Owners of small cruising yachts want air and light in the cabin without taking in water at sea. They need an opening portlight: a small window in the cabin side, opened and shut from inside. One hand must do it, and the pane must stay wherever it is let go, since the other hand is usually holding on.

Boatbuilders already saw a standard hole for this size, in walls of many thicknesses. The portlight must fit that hole, hide its sawn edge and be fitted with hand tools. Outside, it must not catch ropes. A removable insect screen, sold separately, needs a seat.

The maker produces aluminium and plastic boat fittings. It can bend plain bar round these corners, but not shaped sections. Its plastic moulds may have side slides, but no lifters.

| Need | Target or limit |
|---|---|
| Hole in the wall (fixed) | 347 x 171 mm, corners R52 |
| Wall thickness | 8 to 30 mm |
| Outline on the wall, shut | 410 x 220 mm at most |
| Projection outside | 5 mm at most |
| Projection into the cabin, shut, on the thinnest wall | 35 mm at most |
| Clear opening | 250 x 90 mm at least |
| Opening angle | 90° at least, staying at any angle |
| Sea pressure from outside | 0.14 bar with no leak or lasting bend; ISO 12216 approval |
| Hand force to close each fastening | 20 to 60 N, firm but not hard |
| Surroundings | Salt water, full sun, -10 to 60 °C |
| Mass, complete | 1.8 kg at most |
| Factory cost | 70 euros at most |
| Volume | 8,000 a year |

The designer's answer:

**What the sea does to an inward-opening pane**

The first question is which way the pane opens. Opened outward, it would stand far beyond the 5 mm allowed outside and catch ropes. So the pane opens inward, and the sea pushes it off its seal. Hinges and latches must hold it.

- Sea: the seal encloses 36,500 mm², so 0.014 N/mm² x 36,500 = 510 N.
- Seal: a soft one pushes with an estimated 0.19 N/mm, so 0.19 x 799 mm = 150 N.
- Each of four fittings: 660 / 4 = 165 N, or about 40 N in calm weather.

| Choice | Rejected | Why it loses |
|---|---|---|
| Clamp the wall between frame and ring | Bolts through the wall | Every bolt adds a hole to seal |
| Aluminium frame, about 0.5 kg | The same frame in stainless | About 1.5 kg, which takes the whole to 2.6 kg |
| Two latches | One in the middle | It carries 330 N, and the same catch would reach about 235 MPa of 240 |
| Friction hinges | A folding stay | It needs setting by hand and stands in the opening |
| 8 mm pane | 6 mm pane | It bows (8/6)³ = 2.4 times as far, using up about all the seal's squeeze |

**Gripping any wall from 8 to 30 mm**

The frame's spigot is 346 x 170 mm, 0.5 mm clear of the hole all round. Its flange overlaps the wall by 10 mm and stands 4 mm high. A 3 mm foam tape in a 2 mm channel is squeezed by a third.

Twelve M5 screws pull a ring on the cabin side towards the frame. They run inside the cut-out, so the wall needs no other holes. Their threads are blind, with 1.9 mm of metal left outside. In the clamp, only the screw length changes with the wall: M5 x 20 suits 12 to 17 mm, with at least 5 mm of thread engaged.

The ring is 10 mm high and recessed by 4.5 mm, because on an 8 mm wall the frame stands 3 mm proud of the inner face. Reliefs for the fittings leave necks about 10 x 10 mm. At 2 kN a screw these should see about 110 MPa, an estimate still to be tested. Wrought 6061-T6 bears 240 MPa; a cast ring would have much less in hand and need a second large die. The cost aim therefore favours plain bar, bent and milled.

**A soft seal that follows the pane**

The pane is held at four points, so it bows between them. The seal is a hollow EPDM bulb, 9 mm across with a 1 mm wall, squeezed by 2.5 mm (28%). At 0.14 bar an estimated 1.3 mm of squeeze remains, or 0.5 mm once the rubber has crept. A lip in front sheds spray. One 0.5 mm packer lies under each fixed fitting; none or two correct for acrylic sheet up to 0.5 mm thin or thick. Cast sheet may be 0.4 + 0.1 x 8 = 1.2 mm off, so it must be sorted, or the range of packers widened, before release.

The pane has no frame, which saves another ring. Eight ears carry the fittings and reach 5.5 mm past the pins, so sea pressure mainly presses the bonds together.

**Hinges that hold without a stay**

The hinge axis lies 7.7 mm above the pane's face. At 90° the pane clears the trim's edge by about 2 mm, even on thick walls.

The pane's 0.4 kg acts 77.5 mm from the axis: 0.4 x 9.81 x 0.0775 = 0.30 N m. The latches bring this to about 0.39 N m. Each hinge has two steel washers on a fixed knuckle, pressed by disc springs at 180 N. Four faces give 4 x 0.25 x 180 N x 4.8 mm = 0.86 N m, if friction is 0.25.

The washers' sleeves slide through the plastic cheeks, so the clamping force bypasses plastic that would creep. The stack floats 0.3 mm each way. Over 40 °C, acrylic outgrows aluminium by 47e-6 x 184 x 40 = 0.35 mm between hinges, or 0.17 mm at each.

**Latches that the sea pushes shut**

Each lever's hook passes under two fixed prongs and draws in about the last 3 mm. Shut, the contact lies 1.3 mm past the pivot's centre. The seal then holds the lever down with 40 x 1.3 = 52 N mm, and the sea adds to that. Light disc springs keep a lifted lever up, so one hand can release the latches in turn.

The catch is weakest in its two posts, 3 x 3.75 mm each. Bending gives 82.5 N x 7.5 mm / 5.6 mm³ = 110 MPa, and tension adds 7 MPa.

**Materials and processes**

| Piece | Material and process | What it asks of the shape |
|---|---|---|
| Outer frame | Low-copper AlSi10Mg, die-cast, machined, powder coated | 3° draft in the cores; seal groove undercut afterwards |
| Clamp ring | 6061 bar, bent soft, hardened to T6, milled | One corner radius; open joint on a straight |
| Gasket | EPDM, compression moulded | A slit to release the core |
| Trim | ASA, injection moulded | 2 mm skin; a 5 or 19 mm leg, by a change of mould insert; barbs routed, as lifters are ruled out |
| Pane | Cast acrylic, routed | One thickness, rounded inside corners |
| Hinge leaves, latch bases | ASA, injection moulded | Cored undersides, side slides for bores |
| Levers | PA6-GF30, injection moulded | Side slides for bore and hook |
| Knuckles; catches | 6063-T6; 6061-T6, sawn extrusion, milled; knuckles anodised | One section along the pin |
| Hinge covers | Acetal, injection moulded | Parted in the middle |
| Friction washers | Sintered stainless | Straight walls along the pin |
| Packers | PET film, die-cut | Flat |

ASA suits the bonded fittings because it takes acrylic cement and expands much as the pane does. Routing the pane from sheet saves a mould. Screws, nuts, lever pins, disc springs, foam tape and the film for the sawn edge are bought, with the metal parts in stainless.

**From bench to boat**

1. Bed the gasket in the frame with silicone.
2. Screw down knuckles and catches on their packers; add the hinge covers.
3. Cement leaves and bases to the pane; insert the washers.
4. Lay the pane on, fit nuts, springs and hinge pins, and set the friction.
5. Fit levers, their springs and their pins.
6. On the boat, stick the film over the sawn edge where the fittings will stand. Stick on the foam tape, seat the frame, screw on the ring and snap on the trim.

**Does it answer the brief?**

| Target | Verdict |
|---|---|
| Hole | Met: 0.5 mm clearance a side, and 0.3 mm at the catches, or 0.2 mm with film on the edge |
| Walls 8 to 30 mm | Met with screws of suitable length and a choice of two trims. Up to 17 mm, the trim's leg reaches 5 mm into the cut-out. On a 30 mm wall that would leave 30 - 5 - 11 = 14 mm of sawn edge bare above the spigot, so walls over 17 mm take a 19 mm leg. Behind the four fittings, where the trim is notched, dark film 0.1 mm thick hides the edge. Four self-adhesive strips of 70 x 30 mm come in the box, to be trimmed to the wall and stuck on before the frame goes in |
| Outline | Met: 372 x 196 mm |
| Projection | Met: 4 mm outside, with a 1.5 mm bevel that lets ropes slide over, and 30.2 mm inside on an 8 mm wall |
| Clear opening | Met: 276 x 100 mm with the pane open |
| Angle | Met: over 100° on a 30 mm wall, about 174° on 15 mm |
| Staying put | To be tested; friction is assumed |
| 0.14 bar, ISO 12216 | To be tested |
| Latch force | Missed: about 12 to 18 N, because the seal is soft. The bulb must be about twice as stiff, for 24 to 36 N; the heavier load on pane and catches, the squeeze left once the pane bows further, and the harder push to shut the pane, must then be worked out |
| Sun, salt, heat | To be tested |
| Mass | Met: 1.6 kg as drawn; a 30 mm wall's longer leg and screws add about 0.05 kg, still within 1.8 kg |
| Cost | Not costed; bar ring, sheet pane and one large metal die serve it, but parts, labour and tooling at 8,000 a year must be added up against the 70 euros before release |
| Insect screen | Met: 1.5 x 1.5 mm seat |
| Fitting with hand tools | Met: four strips of film, twelve screws and a snap-on trim, whose leg is cut for thinner walls |

Other points stay open. The pane needs about 17 N of hand pressure before the hooks catch, so one-handed closing must be tried.  On walls over 17 mm, the ring must come off before a hinge pin can. Forcing the open pane against the trim can crack it, so the hinges need a stop of their own, sized for that load; the model has none yet. The model that follows doesn't have the stiffer bulb yet, and that holds up its release. It shows the shorter trim, on a 15 mm wall, and draws the longer one when its wall is set above 17 mm. The wall itself is left out, and so is the film on it. The frame's threads are uncoated, so the stainless clamp screws must go in with an insulating paste against corrosion. Renewing the foam tape means taking the unit out.

design.py (build123d, millimetres) builds the pieces and their assembly, and ends with product, the parts list, where each made piece names the folder of its shop programs. Its other words: bodies: what moves as one, the first standing still; joins: how the copies of a body hold; joints: a tree, each at 0 in the pose drawn; after: joints that move first; holds_by: the pair that keeps a setting, or hand, or load; stops: copies that meet at the end of a range; order: each copy with the way it comes from, and how far; show: about six seconds of the product at work; stands: false if it is held, hung or bolted down; mounted: what a wall, door or bench holds; tube: a soft hose that may be pinched shut; bends: pressed aside as the other moves; yearly: how many are made in a year; spec: the ratings, loads, sizes and flows of such a product; turn: leaves its place by turning.

FILE: design.py
"""Opening boat portlight, drawn shut and latched, as clamped on a 15 mm wall."""
from math import asin, copysign, cos, radians, sin, tan

from build123d import *


# The pieces are drawn lying down: z = 0 is the outside of the wall, +z the cabin, +y the hinge side.
# All outlines share four corner centres, so that each is given by its corner radius, named ..._R.
SPAN_X, SPAN_Y = 243, 67
WALL = 15  # the boat's wall
CUT_OUT_R = 52  # mates with the 347 x 171 R52 cut-out
DRAFT, CAST_DRAFT = 1, 3

# Outer frame
FLANGE_R, FLANGE_T, FLANGE_BEVEL = 62, 4, 1.5
SPIGOT_R, SPIGOT_IN_R, SPIGOT_Z = CUT_OUT_R - 0.5, 49.2, 11
THROAT_R, THROAT_Z, SILL_R, SILL_W, SHELF_Z, SCREEN_SEAT = 22, 3.5, 35.5, 4.5, 9.5, 1.5
BED_R, BED_W, BED_DEPTH, TAPE_T = 57, 6, 2, 3
CAVITY_W, CAVITY_Z, DOVETAIL = 6.5, 6.5, 76
POCKET_IN_R, POCKET_R, POCKET_Z, POCKET_CORNER, BOSS_D, BRACE_T, SEAT_PLAY = 36.5, 49, -1, 1.2, 9.5, 2, 0.2
THREAD, PITCH, TAP_DRILL, CLEAR_D, THREAD_Z, DRILL_Z = 5, 0.8, 4.2, 5.5, -0.8, -2.1
SCREW_R, SCREW_X, SCREW_Y, SCREW_ANGLE = 47, 50, 30, 14
SINK_D, HEAD_D, HEAD_H = 10, 9.3, 2.7  # takes an ISO 7046 M5 head
CLAMP_SCREW_L = 20  # for walls of 12 to 17, tightened to 2.8 N m at most; screws of 12 to 40 cover walls of 7 to 34
CATCH_SCREW_L, KNUCKLE_SCREW_L = 16, 20  # fitted with threadlocker

# Gasket, 60 Shore A, drawn free. The soft hollow bulb seals, and follows the pane as that bows; the lip sheds water in front of it.
VIEW_R, WING_IN_R, WING_R, WING_T = 16.5, 23, 37, 1.5
BULB_R, BULB_D, BULB_T, BULB_SQUEEZE = 28.5, 9, 1, 2.5
LIP_T, LIP_SQUEEZE, SLIT, FOOT_SQUEEZE = 1.6, 1.5, 1, 0.7

PANE_R, PANE_Z, PANE_T, PANE_TRAVEL = 33.5, 16, 8, 189
EAR_GAP, EAR_END, EAR_CORNER = 28, 5.5, 3.5  # ears reach past the pins, so that the cheeks press on them
GLUE, PEG_D, PEG_HOLE, PEG_DEPTH = 0.2, 4, 4.2, 3  # pegs locate the fittings and set the glue line

TRIM_R, TRIM_IN_R, TRIM_T, TRIM_H = 64.5, 38.5, 2, 14
BEVEL_W, BEVEL_ANGLE, TRIM_ROUND = 7, 30, 3
NOTCH_W, NOTCH_Y, NOTCH_CORNER, NOTCH_MOUTH = 59, 85.5, 3, 6
LEG_END, LEG_R = (-5 if WALL <= 17 else -19), 48.5  # the longer leg takes a deeper mould insert; both are cut for thinner walls
BEAD_L, BARB, GROOVE_H, PAD_PLAY, BEAD_X = 16, 0.7, 6, 0.1, (-112, -30, 30, 112)  # snap beads

# Clamp ring: its whole foot runs on behind the reliefs, to carry the screws' twist
RING_R, RING_W, RING_H, HEAD_Z = TRIM_R - TRIM_T - 0.5, 21, 10, 9
RING_FOOT_R, RING_RECESS, RING_BEVEL_W, RING_JOINT, LEDGE_W, LEDGE_H = 52.2, 4.5, 4, 1, 1, 2.4
RELIEF_W, RELIEF_CORNER = NOTCH_W + 2 * TRIM_T + 1.5, 4.5

# Hinge leaves and latch bases. Their origin is on the pin, with +y away from the pane's middle.
FIT_X, AXIS_Y, AXIS_H = 92, 77.5, 7.5
AXIS_Z = PANE_Z + PANE_T + GLUE + AXIS_H
FIT_W, BARREL, TOE_Y, TOE_T, TOE_CORNER, SLOPE, FIT_ROUND = 54, 6.5, -24.5, 3, 6, 35, 1.2
FORK_W, LEAF_ROOT = 24, -8
GROOVE_X, GROOVE_L, GROOVE_W, GROOVE_DEPTH, GROOVE_PITCH = 19, 9, 2, 0.8, 5.4
LEAF_GROOVE_Y, BASE_GROOVE_Y = -7, -5
RIB, SKIN, CORE_Y = 2.5, 3, -20  # coring of the undersides
PIN_D, PIN_BORE, PIN_L, PIN_RIDGE_D, PIN_RECESS_D = 5, 5.2, 50, 5.25, 8
HEX_BORE, HEAD_BORE, HEAD_BORE_X, NUT_BORE_X = 8.2, 10.4, 16.5, 23.5

# Knuckle, its cover and the friction washers, which float in the fork as one stack
WASHER_T, WASHER_TAIL, END_FLOAT = 2, 6, 0.3
KNUCKLE_W, COVER_W, COVER_PLAY = FORK_W - 2 * (WASHER_T + END_FLOAT), 9.5, 0.15
POST_W, POST_TOP, KNUCKLE_BORE, SLOT_FLOOR, COVER_FOOT = 20, -7, 5.1, -8.8, -3.7
SLEEVE_FLATS, SLEEVE_L, BOLT_L, BOLT_THREAD = 8.1, 5.5, 45, 16
SPRING_D, SPRING_BORE, SPRING_T, SPRING_H = 10, 5.2, 0.4, 0.5  # disc springs as fitted
SLEEVE_END = KNUCKLE_W / 2 + WASHER_T + SLEEVE_L

# Lever
LEVER_W, TIP_W, TIP_Y, TIP_Z, TAPER_Y, TIP_CORNER = FORK_W - 0.6, 19, -36, 2.5, -22, 3
TAB_T, TAB_RISE, NECK_ROUND, TIP_ROUND = 4, 10, 6, 1
GRIP_Y, GRIP_PITCH, GRIP_L, GRIP_W, GRIP_DEPTH = -24, 5.8, 14.5, 2.4, 0.5
FINGER_L, FINGER_H = 4, 2  # bevel under the tip
LEVER_TRAVEL, HOOK_Z, HOOK_SWEEP, NOSE_Y, RAMP = 50, -8, 12.3, 4.4, 27  # hook
HUB, WEB_W, WINDOW_W, WINDOW_TOP, STOP_Y = 4.1, 4, 8, 1.3, -11.5
DRAG_T, DRAG_H = 0.25, 0.4  # a light disc spring on each side keeps the lever where it is put
DRAG_SEAT = FORK_W / 2 - DRAG_H
DRAG_SLOT, CRADLE_D, CRADLE_H = SPRING_D + 0.3, 12.4, 0.2  # a half-round cradle under each spring

# Catch: the beads on its prongs lie 8 degrees past the lever's dead centre, so that the gasket's push holds the lever shut
CATCH_W, PRONG_GAP, PRONG, OVER_CENTRE = 18, 10.5, 1.6, 1.3
CATCH_FRONT, CATCH_BACK, CATCH_POST, CATCH_TOP = -6, 7.7, 3, -13

# One packer under each knuckle and catch; none or two set the gasket's squeeze for a thin or thick pane
PACKER_T, PACKER_W = 0.5, 12
FOOT_Z = SHELF_Z + PACKER_T - AXIS_Z

FITTINGS = [(sx * FIT_X, sy * AXIS_Y) for sy in (1, -1) for sx in (-1, 1)]
CORNER_SCREW = (SPAN_X / 2 + SCREW_R * sin(radians(SCREW_ANGLE)), SPAN_Y / 2 + SCREW_R * cos(radians(SCREW_ANGLE)))
CLAMP_SCREWS = [(sx * x, sy * y) for sx, sy in ((1, 1), (-1, 1), (-1, -1), (1, -1))
                for x, y in ((SCREW_X, SPAN_Y / 2 + SCREW_R), CORNER_SCREW, (SPAN_X / 2 + SCREW_R, SCREW_Y))]
CHEEK_X, CHEEK_CORE, EAR_X = (FIT_W + FORK_W) / 4, (FIT_W - FORK_W) / 2 - 2 * RIB, (FIT_W + EAR_GAP) / 4
PEGS = [(x + side * EAR_X, y) for x, y in FITTINGS for side in (-1, 1)]
BEADS = [Rot(Z=half - turn) * Pos(x, span / 2 + RING_R)
         for half in (0, 180) for turn, span, places in ((0, SPAN_Y, BEAD_X), (90, SPAN_X, [0])) for x in places]
LIP_ROOT, LIP_TIP = Vector(WING_IN_R, SHELF_Z + LIP_T / 2), Vector(VIEW_R + LIP_T / 2, PANE_Z + LIP_SQUEEZE - LIP_T / 2)
BULB = Vector(BULB_R, PANE_Z + BULB_SQUEEZE - BULB_D / 2)
SIDES = (Location(), Rot(Y=180))  # the two cheeks of a fitting
TOP = (Align.CENTER, Align.CENTER, Align.MAX)
FOOT = (Align.CENTER, Align.CENTER, Align.MIN)
SECTION = Plane.XZ.shift_origin((SPAN_X / 2, 0, 0))  # sections of the rings are drawn here, as (radius, z)


def outline(r):
    with BuildSketch() as shape:
        RectangleRounded(SPAN_X + 2 * r, SPAN_Y + 2 * r, r)
    return shape.sketch


def opening(r, width, corner, mouth):
    """An opening with four notches, for the hinges and latches."""
    with BuildSketch() as shape:
        add(outline(r))
        with GridLocations(2 * FIT_X, 0, 2, 1):
            RectangleRounded(width, 2 * NOTCH_Y, corner)
        fillet([v for v in shape.vertices() if abs(abs(v.Y) - SPAN_Y / 2 - r) < 0.2], mouth)
    return shape.sketch


def walls(part):
    return [f for f in part.faces() if abs(f.normal_at().Z) < 0.001]


def drafted(shape, height):
    """A prism that narrows both ways from its parting at z = 0."""
    with BuildPart() as prism:
        extrude(shape, height, dir=(0, 0, 1))
        draft(walls(prism), Plane.XY, DRAFT)
        mirror(about=Plane.XY)
    return prism.part


def dovetail(width, angle=DOVETAIL):
    """The section of the gasket's cavity or foot, by its width at the shelf."""
    half, flare = width / 2, (SHELF_Z - CAVITY_Z) / tan(radians(angle))
    with BuildSketch() as section:
        with Locations((BULB_R, 0)):
            Polygon((half, SHELF_Z), (-half, SHELF_Z), (-half - flare, CAVITY_Z), (half + flare, CAVITY_Z), align=None)
    return section.sketch


def frame_pockets():
    """The spigot is cored from the cabin side, between its bosses and the braces that keep it from twisting."""
    with BuildSketch(Plane.XY.offset(SHELF_Z)) as plan:
        add(outline(POCKET_R))
        add(outline(POCKET_IN_R), mode=Mode.SUBTRACT)
        with Locations(CLAMP_SCREWS + FITTINGS):
            Circle(BOSS_D / 2, mode=Mode.SUBTRACT)
        with Locations(FITTINGS):
            Rectangle(BRACE_T, 20, mode=Mode.SUBTRACT)
        for x, y in CLAMP_SCREWS:
            if abs(y) > SCREW_Y:  # a vee from each clamp screw of the long sides to the fitting beside it
                fitting = Vector(copysign(FIT_X, x), y)
                apex = Vector((x + fitting.X) / 2, copysign(SPAN_Y / 2 + POCKET_IN_R - 1, y))
                for end in (Vector(x, y), fitting):
                    SlotCenterPoint((apex + end) / 2, end, BRACE_T, mode=Mode.SUBTRACT)
    for face in plan.sketch.faces():
        with BuildPart() as pocket:
            extrude(Face(face.outer_wire().offset_2d(-POCKET_CORNER).offset_2d(POCKET_CORNER)), SHELF_Z - POCKET_Z, dir=(0, 0, -1))
            draft(walls(pocket), Plane.XY.offset(SHELF_Z), -CAST_DRAFT)
            fillet(pocket.faces().sort_by(Axis.Z)[0].edges(), 0.6)
        yield pocket.part


def frame_casting():
    bed_in, bed_out, lean = BED_R - BED_W / 2, BED_R + BED_W / 2, 0.3
    screen_r, screen_z = THROAT_R + SCREEN_SEAT, SHELF_Z - SCREEN_SEAT  # the seat of a flyscreen, under the gasket's lip
    with BuildPart() as frame:
        with BuildSketch(SECTION):
            Polygon((FLANGE_R, 0), (bed_out + lean, 0), (bed_out, -BED_DEPTH), (bed_in, -BED_DEPTH), (bed_in - lean, 0),
                    (SPIGOT_R, 0), (SPIGOT_R - lean, SPIGOT_Z), (SPIGOT_IN_R + lean / 2, SPIGOT_Z), (SPIGOT_IN_R, SHELF_Z),
                    (screen_r + lean, SHELF_Z), (screen_r, screen_z), (THROAT_R, screen_z), (THROAT_R + lean, THROAT_Z),
                    (SILL_R - SILL_W, THROAT_Z), (SILL_R, -FLANGE_T),
                    (FLANGE_R - FLANGE_BEVEL, -FLANGE_T), (FLANGE_R - lean / 4, FLANGE_BEVEL - FLANGE_T), align=None)
            add(dovetail(CAVITY_W, 90 + 2 * CAST_DRAFT), mode=Mode.SUBTRACT)
        sweep(path=outline(SCREW_R).wire())
        add(list(frame_pockets()), mode=Mode.SUBTRACT)
        with BuildSketch(Plane.XY.offset(SHELF_Z)), Locations(CLAMP_SCREWS):
            Circle(SPIGOT_R - SCREW_R - lean)
        extrude(amount=SPIGOT_Z - SHELF_Z, taper=CAST_DRAFT)
        for (x, y), width in zip(FITTINGS, (POST_W, POST_W, CATCH_W, CATCH_W)):
            with BuildSketch(Plane.XY.offset(SHELF_Z)), Locations((x, y)):  # seats keep knuckles and catches from turning
                Rectangle(width + 2 * SEAT_PLAY, 20)
            extrude(amount=SPIGOT_Z, taper=-CAST_DRAFT, mode=Mode.SUBTRACT)
    return frame.part


def make_outer_frame():
    with BuildPart() as frame:
        add(frame_casting())
        with BuildSketch(SECTION):
            add(dovetail(CAVITY_W))
        sweep(path=outline(BULB_R).wire(), mode=Mode.SUBTRACT)
        with Locations([(x, y, SPIGOT_Z) for x, y in CLAMP_SCREWS + FITTINGS]):  # blind, so that they can't leak
            Cylinder(THREAD / 2, SPIGOT_Z - THREAD_Z, align=TOP, mode=Mode.SUBTRACT)
            Cylinder(TAP_DRILL / 2, SPIGOT_Z - DRILL_Z, align=TOP, mode=Mode.SUBTRACT)
    return frame.part


def make_bedding():
    # Stands proud of its channel until the wall squeezes it
    with BuildPart() as tape:
        with BuildSketch(SECTION):
            with Locations((BED_R, TAPE_T / 2 - BED_DEPTH)):
                Rectangle(BED_W, TAPE_T)
        sweep(path=outline(BED_R).wire())
    return tape.part


def bulb_hollow():
    with BuildSketch() as section:
        with Locations(BULB):
            Circle(BULB_D / 2 - BULB_T)
            Rectangle(SLIT, BULB.Y - CAVITY_Z, align=(Align.CENTER, Align.MAX))
    return section.sketch


def make_gasket():
    # The cavity squeezes the hooked foot and shuts its slit; the bulb presses the wings on the shelf.
    with BuildPart() as gasket:
        with BuildSketch(SECTION) as section:
            Polygon((WING_IN_R, SHELF_Z), (WING_R, SHELF_Z), (WING_R - 0.5, SHELF_Z + WING_T), (WING_IN_R, SHELF_Z + WING_T), align=None)
            with Locations(BULB):
                Circle(BULB_D / 2)
            fillet([v for v in section.vertices() if abs((Vector(v) - BULB).length - BULB_D / 2) < 0.01 and v.Y < BULB.Y - 1], 0.4)
            SlotCenterPoint((LIP_ROOT + LIP_TIP) / 2, LIP_TIP, LIP_T)
            add(dovetail(CAVITY_W + SLIT + FOOT_SQUEEZE))
            add(bulb_hollow(), mode=Mode.SUBTRACT)
        sweep(path=outline(BULB_R).wire())
    return gasket.part


def ring_opening():
    return opening(RING_R - RING_W, RELIEF_W, RELIEF_CORNER, NOTCH_MOUTH - TRIM_T)


def make_clamp_ring():
    inner, drop = RING_R - RING_W, RING_BEVEL_W * tan(radians(BEVEL_ANGLE))
    with BuildPart() as ring:
        with BuildSketch(SECTION) as section:
            Polygon((inner, RING_H), (inner, RING_RECESS), (RING_FOOT_R, RING_RECESS), (RING_FOOT_R, 0),
                    (RING_R - LEDGE_W, 0), (RING_R - LEDGE_W, LEDGE_H), (RING_R, LEDGE_H),
                    (RING_R, RING_H - drop), (RING_R - RING_BEVEL_W, RING_H), align=None)
            fillet(section.vertices().sort_by_distance((RING_FOOT_R, RING_RECESS))[0], 1)
        sweep(path=outline(SCREW_R).wire())
        extrude(ring_opening(), RING_H, mode=Mode.SUBTRACT)
        with Locations((0, -SPAN_Y / 2 - CUT_OUT_R)):
            Box(RING_JOINT, 2 * RING_W, RING_H, align=FOOT, mode=Mode.SUBTRACT)
        with Locations([(x, y, HEAD_Z - HEAD_H + (SINK_D - THREAD) / 2) for x, y in CLAMP_SCREWS]):
            CounterSinkHole(CLEAR_D / 2, SINK_D / 2, counter_sink_angle=90)
    return ring.part


def trim_body(inset):
    """The trim as a solid ring; with inset, the room under its skin. z = 0 is the inside of the wall."""
    bevel = BEVEL_W - inset * (1 - tan(radians(BEVEL_ANGLE / 2)))
    with BuildPart() as plug:  # what fills the opening: it widens toward the cabin
        shape = opening(TRIM_IN_R, NOTCH_W, NOTCH_CORNER, NOTCH_MOUTH)
        extrude(Pos(Z=LEG_END) * (offset(shape, inset) if inset else shape), TRIM_H - LEG_END + 1)
        draft(walls(plug), Plane.XY, -DRAFT)
    with BuildPart() as body:
        extrude(Pos(Z=LEG_END) * outline(TRIM_R - inset), TRIM_H - inset - LEG_END)
        draft(walls(body), Plane.XY, DRAFT)
        top = body.faces().sort_by(Axis.Z)[-1]
        chamfer(top.edges(), bevel, bevel * tan(radians(BEVEL_ANGLE)), reference=top)
        fillet(body.edges().filter_by(Plane.XY).filter_by_position(Axis.Z, 1, TRIM_H), TRIM_ROUND - inset)
        add(plug.part, mode=Mode.SUBTRACT)
        fillet(body.faces().sort_by(Axis.Z)[-1].inner_wires()[0].edges(), TRIM_ROUND - inset)
    return body.part


def trim_room():
    """All that lies under the trim. Only the inner leg reaches into the cut-out; the notches' backs stand on the clamp ring."""
    with BuildPart() as room:
        with BuildSketch(SECTION):
            Polygon((LEG_R, LEG_END), (2 * TRIM_R, LEG_END), (2 * TRIM_R, 0), (CUT_OUT_R + 5, 0), (CUT_OUT_R + 4, RING_H),
                    (LEG_R + (RING_H - LEG_END) * tan(radians(DRAFT)), RING_H), align=None)
        sweep(path=outline(LEG_R).wire())
        add(trim_body(TRIM_T))
    return room.part


def bead(grooved):
    """A rib in the trim's lip. Its groove leaves a pad that centres the trim on the ring, and a barb that lies tight under the ledge."""
    with BuildPart() as rib:
        with BuildSketch(Plane.YZ):
            Polygon((1, 0), (1, RING_H), (-BARB - 0.15, RING_H), (-BARB, LEDGE_H - 0.5), (0.4, 0), align=None)
            if grooved:
                with Locations((PAD_PLAY, LEDGE_H)):
                    Rectangle(2, GROOVE_H, align=(Align.MAX, Align.MIN), mode=Mode.SUBTRACT)
        extrude(amount=BEAD_L / 2, both=True)
    return rib.part


def make_trim(grooved=True):
    with BuildPart() as trim:
        add(trim_body(0))
        add(trim_room(), mode=Mode.SUBTRACT)
        with Locations(BEADS):
            add(bead(grooved))
    return trim.part


def pane_outline():
    with BuildSketch() as shape:
        with Locations([(x + side * EAR_X, 0) for x in (-FIT_X, FIT_X) for side in (-1, 1)]):
            RectangleRounded((FIT_W - EAR_GAP) / 2, 2 * (AXIS_Y + EAR_END), EAR_CORNER)
        add(outline(PANE_R))
        offset(amount=EAR_CORNER)  # out and in again rounds the inside corners
        offset(amount=-EAR_CORNER)
    return shape.sketch


def make_pane():
    with BuildPart() as pane:
        extrude(pane_outline(), PANE_T)
        with Locations([(x, y, PANE_T) for x, y in PEGS]):
            Hole(PEG_HOLE / 2, PEG_DEPTH)
    return pane.part


def wedge_side():
    """Leaves and bases seen along the pin: a barrel that sweeps down to a thin toe."""
    with BuildSketch(Plane.YZ) as side:
        with BuildLine():
            barrel = CenterArc((0, 0), BARREL, DRAFT, 90 + SLOPE - DRAFT)
            slope = TangentArc(barrel @ 1, (TOE_Y, TOE_T - AXIS_H), tangent=barrel % 1)
            Polyline(slope @ 1, (TOE_Y, -AXIS_H), (BARREL + AXIS_H * tan(radians(DRAFT)), -AXIS_H), barrel @ 0)
        make_face()
    return side.sketch


def wedge(first_groove):
    """The body that leaves and bases share, with three grooves and a peg a side."""
    with BuildPart() as body:
        extrude(wedge_side(), FIT_W, both=True)
        with BuildSketch(Plane.XY.offset(-AXIS_H)) as plan:
            with Locations((0, TOE_Y)):
                Rectangle(FIT_W, 40, align=(Align.CENTER, Align.MIN))
            fillet(plan.vertices().group_by(Axis.Y)[0], TOE_CORNER)
        extrude(amount=20, taper=DRAFT, mode=Mode.INTERSECT)
        flanks = [f for f in body.faces() if abs(f.normal_at().Z) < 0.1 and f.center().Y < BARREL - 1]
        tops = [f for f in body.faces() if f not in flanks and f.normal_at().Z > -0.9]
        fillet([e for f in tops for e in f.edges() if any(e in g.edges() for g in flanks)], FIT_ROUND)
        with BuildPart(mode=Mode.SUBTRACT):
            with Locations((0, first_groove - GROOVE_PITCH)), GridLocations(2 * GROOVE_X, GROOVE_PITCH, 2, 3):
                Box(GROOVE_L, GROOVE_W, 14)
            extrude(wedge_side().moved(Pos(Z=-GROOVE_DEPTH)), FIT_W, both=True, mode=Mode.SUBTRACT)
        with BuildSketch(Plane.XY.offset(-AXIS_H)), GridLocations(2 * EAR_X, 0, 2, 1):
            Circle(PEG_D / 2)
        extrude(amount=-GLUE - PEG_DEPTH, taper=DRAFT)
    return body.part


def coring(*pockets):
    """Pockets (x, width, end y) in a wedge's underside, on both sides of its middle."""
    with BuildPart() as cores:
        with BuildSketch(Plane.XY.offset(-AXIS_H)):
            for x, width, end in pockets:
                with Locations((x, CORE_Y), (-x, CORE_Y)):
                    RectangleRounded(width, end - CORE_Y, 1.5, align=(Align.CENTER, Align.MIN))
        extrude(amount=12, taper=DRAFT)
        extrude(wedge_side().moved(Pos(Z=-SKIN)), FIT_W, both=True, mode=Mode.INTERSECT)
    return cores.part


def fork(*root):
    """The room between a wedge's cheeks, as far as the root's outline (y, z), from the top down."""
    with BuildPart() as room:
        with BuildSketch(Plane.YZ):
            Polygon((10, -10), (10, 10), *root, align=None)
        extrude(amount=FORK_W / 2, both=True)
        draft(room.faces().filter_by(Axis.X), Plane.XY.offset(-2), -DRAFT * 0.6)
    return room.part


def cheek_bore(round_from):
    """A hexagon in which a washer's sleeve and the nut slide, and a round mouth."""
    with BuildPart() as bore:
        with BuildSketch(Plane.YZ.offset(FORK_W / 2 - 0.2)):
            RegularPolygon(HEX_BORE / 2, 6, major_radius=False)
        extrude(amount=FIT_W / 3, taper=-DRAFT / 2)
        with BuildSketch(Plane.YZ.offset(round_from)):
            Circle(HEAD_BORE / 2)
        extrude(amount=FIT_W, taper=-DRAFT / 2)
    return bore.part


def leaf_bores():
    return [side * cheek_bore(x) for side, x in zip(SIDES, (HEAD_BORE_X, NUT_BORE_X))]

def make_hinge_leaf():
    # Screw, disc springs and nut squeeze the washers on the knuckle through their sleeves; the cheeks only turn them.
    # With the trim off, a key reaches the screw and it draws out, on walls up to 17; on thicker ones the clamp ring comes off too.
    with BuildPart() as leaf:
        add(wedge(LEAF_GROOVE_Y))
        add(fork((LEAF_ROOT - 0.2, 10), (LEAF_ROOT + 0.1, -10)), mode=Mode.SUBTRACT)
        add(coring((CHEEK_X, CHEEK_CORE, -BARREL), (FORK_W / 4 + RIB / 4, FORK_W / 2 - RIB / 2, LEAF_ROOT - RIB)), mode=Mode.SUBTRACT)
        add(leaf_bores(), mode=Mode.SUBTRACT)
    return leaf.part


def tab_under(y):
    """The height of the shut lever's underside."""
    return TIP_Z + (TIP_Y - y) * tan(radians(TAB_RISE))

def make_latch_base():
    with BuildPart() as base:
        add(wedge(BASE_GROOVE_Y))
        land = [(y, tab_under(y)) for y in (TOE_Y, STOP_Y - 0.05)]  # the shut lever's tab lies on it, and the lifted one's heel meets its end
        add(fork((TOE_Y, 10), *land, (STOP_Y + 0.1, -10)), mode=Mode.SUBTRACT)
        add(coring((CHEEK_X, CHEEK_CORE, -PIN_D / 2 - RIB), (FORK_W / 4, FORK_W / 2 - RIB, STOP_Y - RIB)), mode=Mode.SUBTRACT)
        Cylinder(PIN_D / 2, FIT_W, rotation=(0, 90, 0), mode=Mode.SUBTRACT)
        with Locations(Plane.YZ.offset(PIN_L / 2), Plane.ZY.offset(PIN_L / 2)):
            Cylinder(PIN_RECESS_D / 2, 5, align=FOOT, mode=Mode.SUBTRACT)
    return base.part


def make_lever():
    heel, tip = asin(-STOP_Y / HOOK_SWEEP) - radians(LEVER_TRAVEL), TIP_Y + FINGER_L
    with BuildPart() as lever:
        with BuildSketch(Plane.YZ) as side:
            Circle(BARREL)
            Polygon((TIP_Y, TIP_Z + FINGER_H), (tip, tab_under(tip)), (0, tab_under(0)), (0, tab_under(0) + TAB_T),
                    (TIP_Y, TIP_Z + TAB_T), align=None)
            with BuildLine():
                nose = (NOSE_Y, -(HOOK_SWEEP ** 2 - NOSE_Y ** 2) ** 0.5)
                hook = RadiusArc(nose, (-HOOK_SWEEP * sin(heel), -HOOK_SWEEP * cos(heel)), HOOK_SWEEP)
                Polyline(hook @ 1, (-BARREL, 0), (BARREL, 0), nose)
            make_face()
            fillet(side.vertices().sort_by_distance((-BARREL, tab_under(-BARREL) + TAB_T))[0], NECK_ROUND)
            fillet(side.vertices().sort_by_distance((TIP_Y, TIP_Z + TAB_T))[0], TIP_ROUND)
        extrude(amount=LEVER_W, both=True)
        with BuildSketch(mode=Mode.PRIVATE) as plan:
            with BuildLine():
                Polyline((-LEVER_W / 2, TAPER_Y), (-LEVER_W / 2, 10), (LEVER_W / 2, 10), (LEVER_W / 2, TAPER_Y))
                for x in (-0.5, 0.5):
                    TangentArc((x * LEVER_W, TAPER_Y), (x * TIP_W, TIP_Y), tangent=(0, -1))
                Line((-TIP_W / 2, TIP_Y), (TIP_W / 2, TIP_Y))
            make_face()
            fillet(plan.vertices().group_by(Axis.Y)[0], TIP_CORNER)
        add(drafted(plan.sketch, 15), mode=Mode.INTERSECT)
        for way in (1, -1):  # each spring slides down between lever and cheek, until its cradle stops it in line with the bore
            seat = Plane.YZ.offset(way * DRAG_SEAT)
            with BuildSketch(seat):
                Circle(CRADLE_D / 2)
                Rectangle(CRADLE_D, BARREL, align=(Align.CENTER, Align.MAX), mode=Mode.INTERSECT)
            extrude(amount=CRADLE_H, both=True)
            with BuildSketch(seat):
                Circle(DRAG_SLOT / 2)
                Rectangle(DRAG_SLOT, BARREL, align=(Align.CENTER, Align.MIN))
            extrude(amount=way, mode=Mode.SUBTRACT)
        Cylinder(PIN_BORE / 2, LEVER_W, rotation=(0, 90, 0), mode=Mode.SUBTRACT)
        add(lever_windows(), mode=Mode.SUBTRACT)
        with BuildSketch(Plane.XY.offset(tab_under(0) + TAB_T - GRIP_DEPTH).rotated((-TAB_RISE, 0, 0))):
            with Locations((0, GRIP_Y)), GridLocations(0, GRIP_PITCH, 1, 3):
                Rectangle(GRIP_L, GRIP_W)
        extrude(amount=1, taper=-TAB_RISE - DRAFT, mode=Mode.SUBTRACT)
    return lever.part


def lever_windows(reach=8):
    """Room for the prongs. Its floor is the hook: a ramp that draws the pane in by 3, then a flat past dead centre."""
    nose = (NOSE_Y, HOOK_Z - NOSE_Y * tan(radians(RAMP)))
    with BuildPart() as windows:
        with BuildSketch(Plane.YZ.offset((WEB_W + WINDOW_W) / 2), Plane.YZ.offset(-(WEB_W + WINDOW_W) / 2)) as room:
            Polygon((reach, WINDOW_TOP), (0, WINDOW_TOP), (0, -HUB), (-8, -HUB), (-8, HOOK_Z), (0, HOOK_Z), nose,
                    (NOSE_Y, -14), (reach, -14), align=None)
            Circle(HUB, mode=Mode.SUBTRACT)
            fillet(room.vertices().sort_by_distance((0, HOOK_Z))[0], 3)
            fillet(room.vertices().sort_by_distance(nose)[0], 0.5)
        extrude(amount=WINDOW_W / 2, both=True)
    return windows.part


def catch_section():
    post, top, neck = CATCH_BACK - CATCH_POST, HOOK_Z + 2 * PRONG, HOOK_Z + 0.4
    with BuildSketch() as section:
        Polygon((CATCH_FRONT, FOOT_Z), (CATCH_BACK, FOOT_Z), (CATCH_BACK, top), (-OVER_CENTRE, top), (-OVER_CENTRE, neck),
                (post, neck), (post, CATCH_TOP), (CATCH_FRONT, CATCH_TOP), align=None)
        fillet(section.vertices().sort_by_distance((CATCH_BACK, top))[0], PRONG)
        fillet([v for v in section.vertices() if abs(v.X - post) < 0.01], 0.8)
        with Locations((-OVER_CENTRE, HOOK_Z + PRONG)):
            Circle(PRONG)
    return section.sketch


def make_catch():
    with BuildPart() as catch:
        extrude(Plane.YZ * catch_section(), CATCH_W / 2, both=True)
        with Locations((0, 0, CATCH_TOP)):
            Box(PRONG_GAP, 20, 10, align=FOOT, mode=Mode.SUBTRACT)
            CounterSinkHole(CLEAR_D / 2, SINK_D / 2, counter_sink_angle=90)
    return catch.part


def make_packer():
    with BuildPart() as packer:
        with BuildSketch():
            RectangleRounded(CATCH_W, PACKER_W, 1)
            Circle(CLEAR_D / 2, mode=Mode.SUBTRACT)
        extrude(amount=PACKER_T)
    return packer.part


def barrel_section(foot):
    with BuildSketch() as section:
        with BuildLine():
            CenterArc((0, 0), BARREL, 0, 180)
            Polyline((-BARREL, 0), (-BARREL, foot), (BARREL, foot), (BARREL, 0))
        make_face()
    return section.sketch


def cover_plan(width):
    with BuildSketch() as plan:
        Circle(width / 2)
        Rectangle(width, 10, align=(Align.CENTER, Align.MAX))
    return plan.sketch


def make_knuckle():
    with BuildPart() as knuckle:
        extrude(Plane.YZ * barrel_section(FOOT_Z), POST_W / 2, both=True)
        with Locations([(side * (KNUCKLE_W / 2 + 1), 0, POST_TOP) for side in (1, -1)]):  # friction faces
            Box(2, 20, 20, align=FOOT, mode=Mode.SUBTRACT)
        extrude(cover_plan(COVER_W).moved(Pos(Z=SLOT_FLOOR)), 20, mode=Mode.SUBTRACT)
        Cylinder(KNUCKLE_BORE / 2, POST_W, rotation=(0, 90, 0), mode=Mode.SUBTRACT)
        Hole(CLEAR_D / 2)
    return knuckle.part


def make_hinge_cover():
    # Hides the knuckle's screw; the hinge pin traps it
    with BuildPart() as cover:
        add(Plane.YZ * drafted(barrel_section(COVER_FOOT), COVER_W / 2))
        extrude(cover_plan(COVER_W - 2 * COVER_PLAY), 10, both=True, mode=Mode.INTERSECT)
        Cylinder(PIN_BORE / 2, COVER_W, rotation=(0, 90, 0), mode=Mode.SUBTRACT)
    return cover.part


def washer_plan():
    with BuildSketch() as plan:
        Circle(BARREL)
        Rectangle(-LEAF_ROOT - 0.2, WASHER_TAIL, align=(Align.MAX, Align.CENTER))  # fills the gap to the fork's root
        fillet([v for v in plan.vertices() if v.X < 0], 0.8)
    return plan.sketch


def sleeve_plan():
    with BuildSketch() as plan:
        RegularPolygon(SLEEVE_FLATS / 2, 6, major_radius=False)
        fillet(plan.vertices(), 0.5)
    return plan.sketch


def make_friction_washer():
    # Its hexagon sleeve slides in the cheek and turns with it
    with BuildPart() as washer:
        extrude(washer_plan(), WASHER_T)
        extrude(sleeve_plan(), WASHER_T + SLEEVE_L)
        Hole(KNUCKLE_BORE / 2)
    return washer.part


def make_cap_screw(length, head=5):
    with BuildPart() as screw:
        Cylinder(THREAD / 2, length, align=TOP)
        Cylinder(4.25, head, align=FOOT)
        with BuildSketch(Plane.XY.offset(head)):
            RegularPolygon(2, 6, major_radius=False)
        extrude(amount=-2.75, mode=Mode.SUBTRACT)
    return screw.part


def make_countersunk_screw(length):
    with BuildPart() as screw:
        with BuildSketch(Plane.XZ):
            Polygon((0, 0), (0, -length), (THREAD / 2, -length), (THREAD / 2, -HEAD_H),
                    (HEAD_D / 2, (HEAD_D - THREAD) / 2 - HEAD_H), (HEAD_D / 2, 0), align=None)
        revolve(axis=Axis.Z)
        with PolarLocations(0, 2, 0, 180):
            Box(4.4, 1, 2, align=TOP, mode=Mode.SUBTRACT)
    return screw.part


def make_lock_nut():
    with BuildPart() as nut:
        with BuildSketch():
            RegularPolygon(4, 6, major_radius=False)
        extrude(amount=4.7)
        Cylinder(3.75, 6.2, align=FOOT)
        Hole(THREAD / 2)
    return nut.part


def make_disc_spring(t, height):
    with BuildPart() as spring:
        with BuildSketch(Plane.XZ):
            Polygon((SPRING_D / 2, 0), (SPRING_D / 2, t), (SPRING_BORE / 2, height), (SPRING_BORE / 2, height - t), align=None)
        revolve(axis=Axis.Z)
    return spring.part


def make_lever_pin():
    # Three swaged ridges bite into the cheek that it enters last
    with BuildPart() as pin:
        with BuildSketch(Plane.XZ):
            Polygon((0, 1), (PIN_RIDGE_D / 2, 1), (PIN_D / 2 - 0.1, PIN_L / 2), (0, PIN_L / 2), align=None)
        ridge = extrude(amount=0.4, both=True, mode=Mode.PRIVATE)
        Cylinder(PIN_D / 2, PIN_L, align=FOOT)
        chamfer(pin.edges().filter_by(GeomType.CIRCLE), 0.5)
        with PolarLocations(0, 3):
            add(ridge)
    return pin.part


MIDDLE = SPAN_Y / 2 + TRIM_R
UPRIGHT = Location((0, 0, MIDDLE), (90, 0, 0))
HINGES = [UPRIGHT * Pos(x, y, AXIS_Z) for x, y in FITTINGS[:2]]
LATCHES = [UPRIGHT * Pos(x, y, AXIS_Z) * Rot(Z=180) for x, y in FITTINGS[2:]]


def on_pin(x):
    return Plane.YZ.offset(x).location


if __name__ == "__main__":
    leaf, base, lever, catch = make_hinge_leaf(), make_latch_base(), make_lever(), make_catch()
    knuckle, cover, washer = make_knuckle(), make_hinge_cover(), make_friction_washer()
    clamp_screw, catch_screw = make_countersunk_screw(CLAMP_SCREW_L), make_countersunk_screw(CATCH_SCREW_L)
    hinge_pin, knuckle_screw = make_cap_screw(BOLT_L, head=3.5), make_cap_screw(KNUCKLE_SCREW_L)
    nut, lever_pin, packer = make_lock_nut(), make_lever_pin(), make_packer()
    spring, lever_spring = make_disc_spring(SPRING_T, SPRING_H), make_disc_spring(DRAG_T, DRAG_H)
    assembly = Compound(children=[
        UPRIGHT * make_outer_frame(),  # Outer frame-1
        UPRIGHT * make_bedding(),  # Bedding-1
        UPRIGHT * make_gasket(),  # Gasket-1
        UPRIGHT * Pos(Z=WALL) * make_clamp_ring(),  # Clamp ring-1
        *[UPRIGHT * Pos(x, y, WALL + HEAD_Z) * clamp_screw for x, y in CLAMP_SCREWS],  # Clamp screw
        UPRIGHT * Pos(Z=WALL) * make_trim(),  # Trim-1
        UPRIGHT * Pos(Z=PANE_Z) * make_pane(),  # Pane-1
        *[at * leaf for at in HINGES],  # Hinge leaf
        *[at * knuckle for at in HINGES],  # Knuckle
        *[at * Pos(Z=SLOT_FLOOR) * knuckle_screw for at in HINGES],  # Knuckle screw
        *[at * cover for at in HINGES],  # Hinge cover
        *[at * side * on_pin(KNUCKLE_W / 2) * washer for at in HINGES for side in SIDES],  # Friction washer
        *[at * on_pin(SLEEVE_END + SPRING_H) * Rot(X=flip) * spring for at in HINGES for flip in (180, 0)],  # Hinge spring
        *[at * on_pin(SLEEVE_END + 2 * SPRING_H) * hinge_pin for at in HINGES],  # Hinge pin
        *[at * SIDES[1] * on_pin(SLEEVE_END) * nut for at in HINGES],  # Hinge nut
        *[at * base for at in LATCHES],  # Latch base
        *[at * lever for at in LATCHES],  # Lever
        *[at * side * on_pin(DRAG_SEAT) * lever_spring for at in LATCHES for side in SIDES],  # Lever spring
        *[at * on_pin(-PIN_L / 2) * lever_pin for at in LATCHES],  # Lever pin
        *[at * catch for at in LATCHES],  # Catch
        *[at * Pos(Z=CATCH_TOP + HEAD_H - (SINK_D - THREAD) / 2) * catch_screw for at in LATCHES],  # Catch screw
        *[UPRIGHT * Pos(x, y, SHELF_Z) * packer for x, y in FITTINGS],  # Packer
    ])


def copies(name, count=2):
    return [f"{name}-{n + 1}" for n in range(count)]


def countersunk(length):
    return {"bought": f"ISO 7046 countersunk cross-head screw M5x{length} A4", "material": "stainless steel 316", "finish": "stainless steel",
            "threads": [{"male": True, "d": THREAD, "pitch": PITCH, "from": [0, 0, -HEAD_H], "to": [0, 0, -length]}]}


CABIN, RIGHT, LEFT = [0, -1, 0], [1, 0, 0], [-1, 0, 0]
A4 = {"material": "stainless steel 316", "finish": "stainless steel"}
FITTING = {"material": "ASA", "finish": "#4b4b4d plastic"}  # takes acrylic cement, and expands much as the pane does
SPRINGY = {"material": "stainless spring steel 301", "finish": "stainless steel"}
product = {
    "name": "Opening boat portlight",
    "yearly": 8000,
    "pieces": {
        "Outer frame": {"folder": "outer_frame", "material": "aluminium AlSi10Mg", "finish": "#8e9092 paint",
                        "threads": [{"male": False, "d": THREAD, "pitch": PITCH, "from": [x, y, z], "to": [x, y, THREAD_Z]}
                                    for holes, z in ((CLAMP_SCREWS, SPIGOT_Z), (FITTINGS, SHELF_Z)) for x, y in holes]},
        "Clamp ring": {"folder": "clamp_ring", "material": "aluminium 6061-T6", "finish": "aluminium"},
        "Gasket": {"folder": "gasket", "material": "rubber EPDM", "finish": "black rubber", "tube": BULB_D},
        "Trim": {"folder": "trim", "material": "ASA", "finish": "#ececec plastic"},  # the sun reaches it through the open port
        "Pane": {"folder": "pane", "material": "acrylic", "finish": "#5a5360 clear"},
        "Hinge leaf": {"folder": "hinge_leaf", **FITTING},
        "Latch base": {"folder": "latch_base", **FITTING},
        "Lever": {"folder": "lever", "material": "PA6-GF30", "finish": "#424244 plastic"},
        "Knuckle": {"folder": "knuckle", "material": "aluminium 6063-T6", "finish": "#2b2b2d anodised"},
        "Hinge cover": {"folder": "hinge_cover", "material": "acetal (POM)", "finish": "black plastic"},
        "Friction washer": {"folder": "friction_washer", "material": "sintered stainless steel", "finish": "#55565a steel"},
        "Catch": {"folder": "catch", "material": "aluminium 6061-T6", "finish": "aluminium"},
        "Packer": {"folder": "packer", "material": "PET", "finish": "black plastic"},
        "Bedding": {"bought": f"closed-cell PVC foam tape {BED_W} x {TAPE_T}", "material": "foam", "finish": "black foam", "grams": 3},
        "Clamp screw": countersunk(CLAMP_SCREW_L),
        "Catch screw": countersunk(CATCH_SCREW_L),
        "Knuckle screw": {"bought": f"ISO4762 M5x{KNUCKLE_SCREW_L}", **A4},
        "Hinge pin": {"bought": f"DIN 6912 low-head cap screw M5x{BOLT_L} A4", **A4,  # its plain shank runs right through the knuckle
                      "threads": [{"male": True, "d": THREAD, "pitch": PITCH, "from": [0, 0, BOLT_THREAD - BOLT_L], "to": [0, 0, -BOLT_L]}]},
        "Hinge nut": {"bought": "ISO7040 M5", **A4},
        "Hinge spring": {"bought": "DIN 2093 disc spring B10, 10 x 5.2 x 0.4", **SPRINGY},  # 0.7 high when free; 180 N as fitted, two in series
        "Lever spring": {"bought": "DIN 2093 disc spring C10, 10 x 5.2 x 0.25", **SPRINGY},  # 0.55 high when free; 45 N as fitted
        "Lever pin": {"bought": f"ISO 8745 grooved pin {PIN_D}x{PIN_L} A4", **A4},
    },
    "bodies": {
        "frame": ["Outer frame-1"],
        "pane": ["Pane-1", *copies("Hinge leaf"), *copies("Friction washer", 4), *copies("Hinge pin"), *copies("Hinge nut"),
                 *copies("Hinge spring", 4), *copies("Latch base"), *copies("Lever pin"), *copies("Lever spring", 4)],
        "lever 1": ["Lever-1"],
        "lever 2": ["Lever-2"],
    },
    "joins": [
        ["Gasket-1", "Outer frame-1", "press"],  # its foot is hooked on both sides, and bedded in silicone
        ["Bedding-1", "Outer frame-1", "glue"],  # self-adhesive
        ["Trim-1", "Clamp ring-1", "snap"],
        *[[fitting, "Pane-1", "glue"] for fitting in copies("Hinge leaf") + copies("Latch base")],  # two-part acrylic cement, on the annealed pane
        *[[f"Lever pin-{n}", f"Latch base-{n}", "press"] for n in (1, 2)],
    ],
    "joints": [
        {"name": "swing", "type": "hinge", "on": "frame", "moves": "pane", "at": list(HINGES[0].position), "axis": LEFT,
         "range": [0, PANE_TRAVEL], "after": {"latch 1": LEVER_TRAVEL, "latch 2": LEVER_TRAVEL}, "holds_by": ["Friction washer-1", "Knuckle-1"]},
        *[{"name": f"latch {n}", "type": "hinge", "on": "pane", "moves": f"lever {n}", "at": list(at.position), "axis": RIGHT,
           "range": [0, LEVER_TRAVEL], "holds_by": [f"Lever-{n}", f"Catch-{n}"]} for n, at in enumerate(LATCHES, 1)],
    ],
    "bends": [["Gasket-1", "Pane-1"]],
    "stops": [
        {"joint": "swing", "at": 0, "between": ["Pane-1", "Gasket-1"]},
        {"joint": "swing", "at": PANE_TRAVEL, "between": ["Hinge leaf-1", "Trim-1"]},  # on the boat the levers meet the wall sooner
        *[{"joint": f"latch {n}", "at": end, "between": [f"Lever-{n}", f"Latch base-{n}"]} for n in (1, 2) for end in (0, LEVER_TRAVEL)],
    ],
    "order": [
        {"put": ["Outer frame-1"]},
        {"put": ["Gasket-1"], "from": CABIN, "travel": 20},
        {"put": copies("Packer", 4), "from": CABIN, "travel": 20},
        {"put": copies("Knuckle") + copies("Catch"), "from": CABIN, "travel": 20},
        {"put": copies("Knuckle screw") + copies("Catch screw"), "from": CABIN, "travel": 40},
        {"put": copies("Hinge cover"), "from": CABIN, "travel": 20},
        {"group": "glazing", "steps": [
            {"put": ["Pane-1"]},
            {"put": copies("Hinge leaf") + copies("Latch base"), "from": CABIN, "travel": 20},
            {"put": copies("Friction washer", 4)[::2], "path": [[-SLEEVE_L - 1, 0, 0], [0, -20, 0]]},
            {"put": copies("Friction washer", 4)[1::2], "path": [[SLEEVE_L + 1, 0, 0], [0, -20, 0]]}]},
        {"put": ["@glazing"], "from": CABIN, "travel": 40},
        {"put": copies("Hinge nut"), "from": LEFT, "travel": 15},
        {"put": copies("Hinge spring", 4)[::2], "from": RIGHT, "travel": 15},
        {"put": copies("Hinge spring", 4)[1::2], "from": RIGHT, "travel": 15},
        {"put": copies("Hinge pin"), "from": RIGHT, "travel": 60},
        {"put": copies("Lever"), "from": CABIN, "travel": 30,
         "turn": {"at": list(LATCHES[0].position), "axis": RIGHT, "angle": LEVER_TRAVEL - 3}},
        {"put": copies("Lever spring", 4), "from": CABIN, "travel": 20},
        {"put": copies("Lever pin"), "from": RIGHT, "travel": 60},
        # The rest is done on the boat, with its wall between bedding and ring; the wall is left out
        {"put": ["Bedding-1"], "from": CABIN, "travel": 50},
        {"put": ["Clamp ring-1"], "from": CABIN, "travel": 40},
        {"put": copies("Clamp screw", len(CLAMP_SCREWS)), "from": CABIN, "travel": 30},
        {"put": ["Trim-1"], "from": CABIN, "travel": 40},
    ],
    "show": [
        {"move": {"latch 1": LEVER_TRAVEL, "latch 2": LEVER_TRAVEL}, "seconds": 1},
        {"move": {"swing": 100}, "seconds": 2},
        {"move": {"swing": 0}, "seconds": 2},
        {"move": {"latch 1": 0, "latch 2": 0}, "seconds": 1},
    ],
    "spec": {
        "size": [372, None, 195],
        "grams": 1600,
        "loads": [{"on": "Pane-1", "newtons": 510, "way": CABIN}],  # 0.14 bar from outside, on the area that the bulb seals
        "flows": [{"of": "water", "bar": 0.14, "in": [0, -2, MIDDLE], "out": [0, -PANE_Z - PANE_T - 4, MIDDLE],
                   "open": {"latch 1": LEVER_TRAVEL, "latch 2": LEVER_TRAVEL, "swing": 95}, "shut": {"swing": 0},
                   "bore": SPAN_Y + 2 * VIEW_R}],  # the height of an oblong opening
    },
    "stands": False,
    "mounted": ["Outer frame-1", "Clamp ring-1"],
}
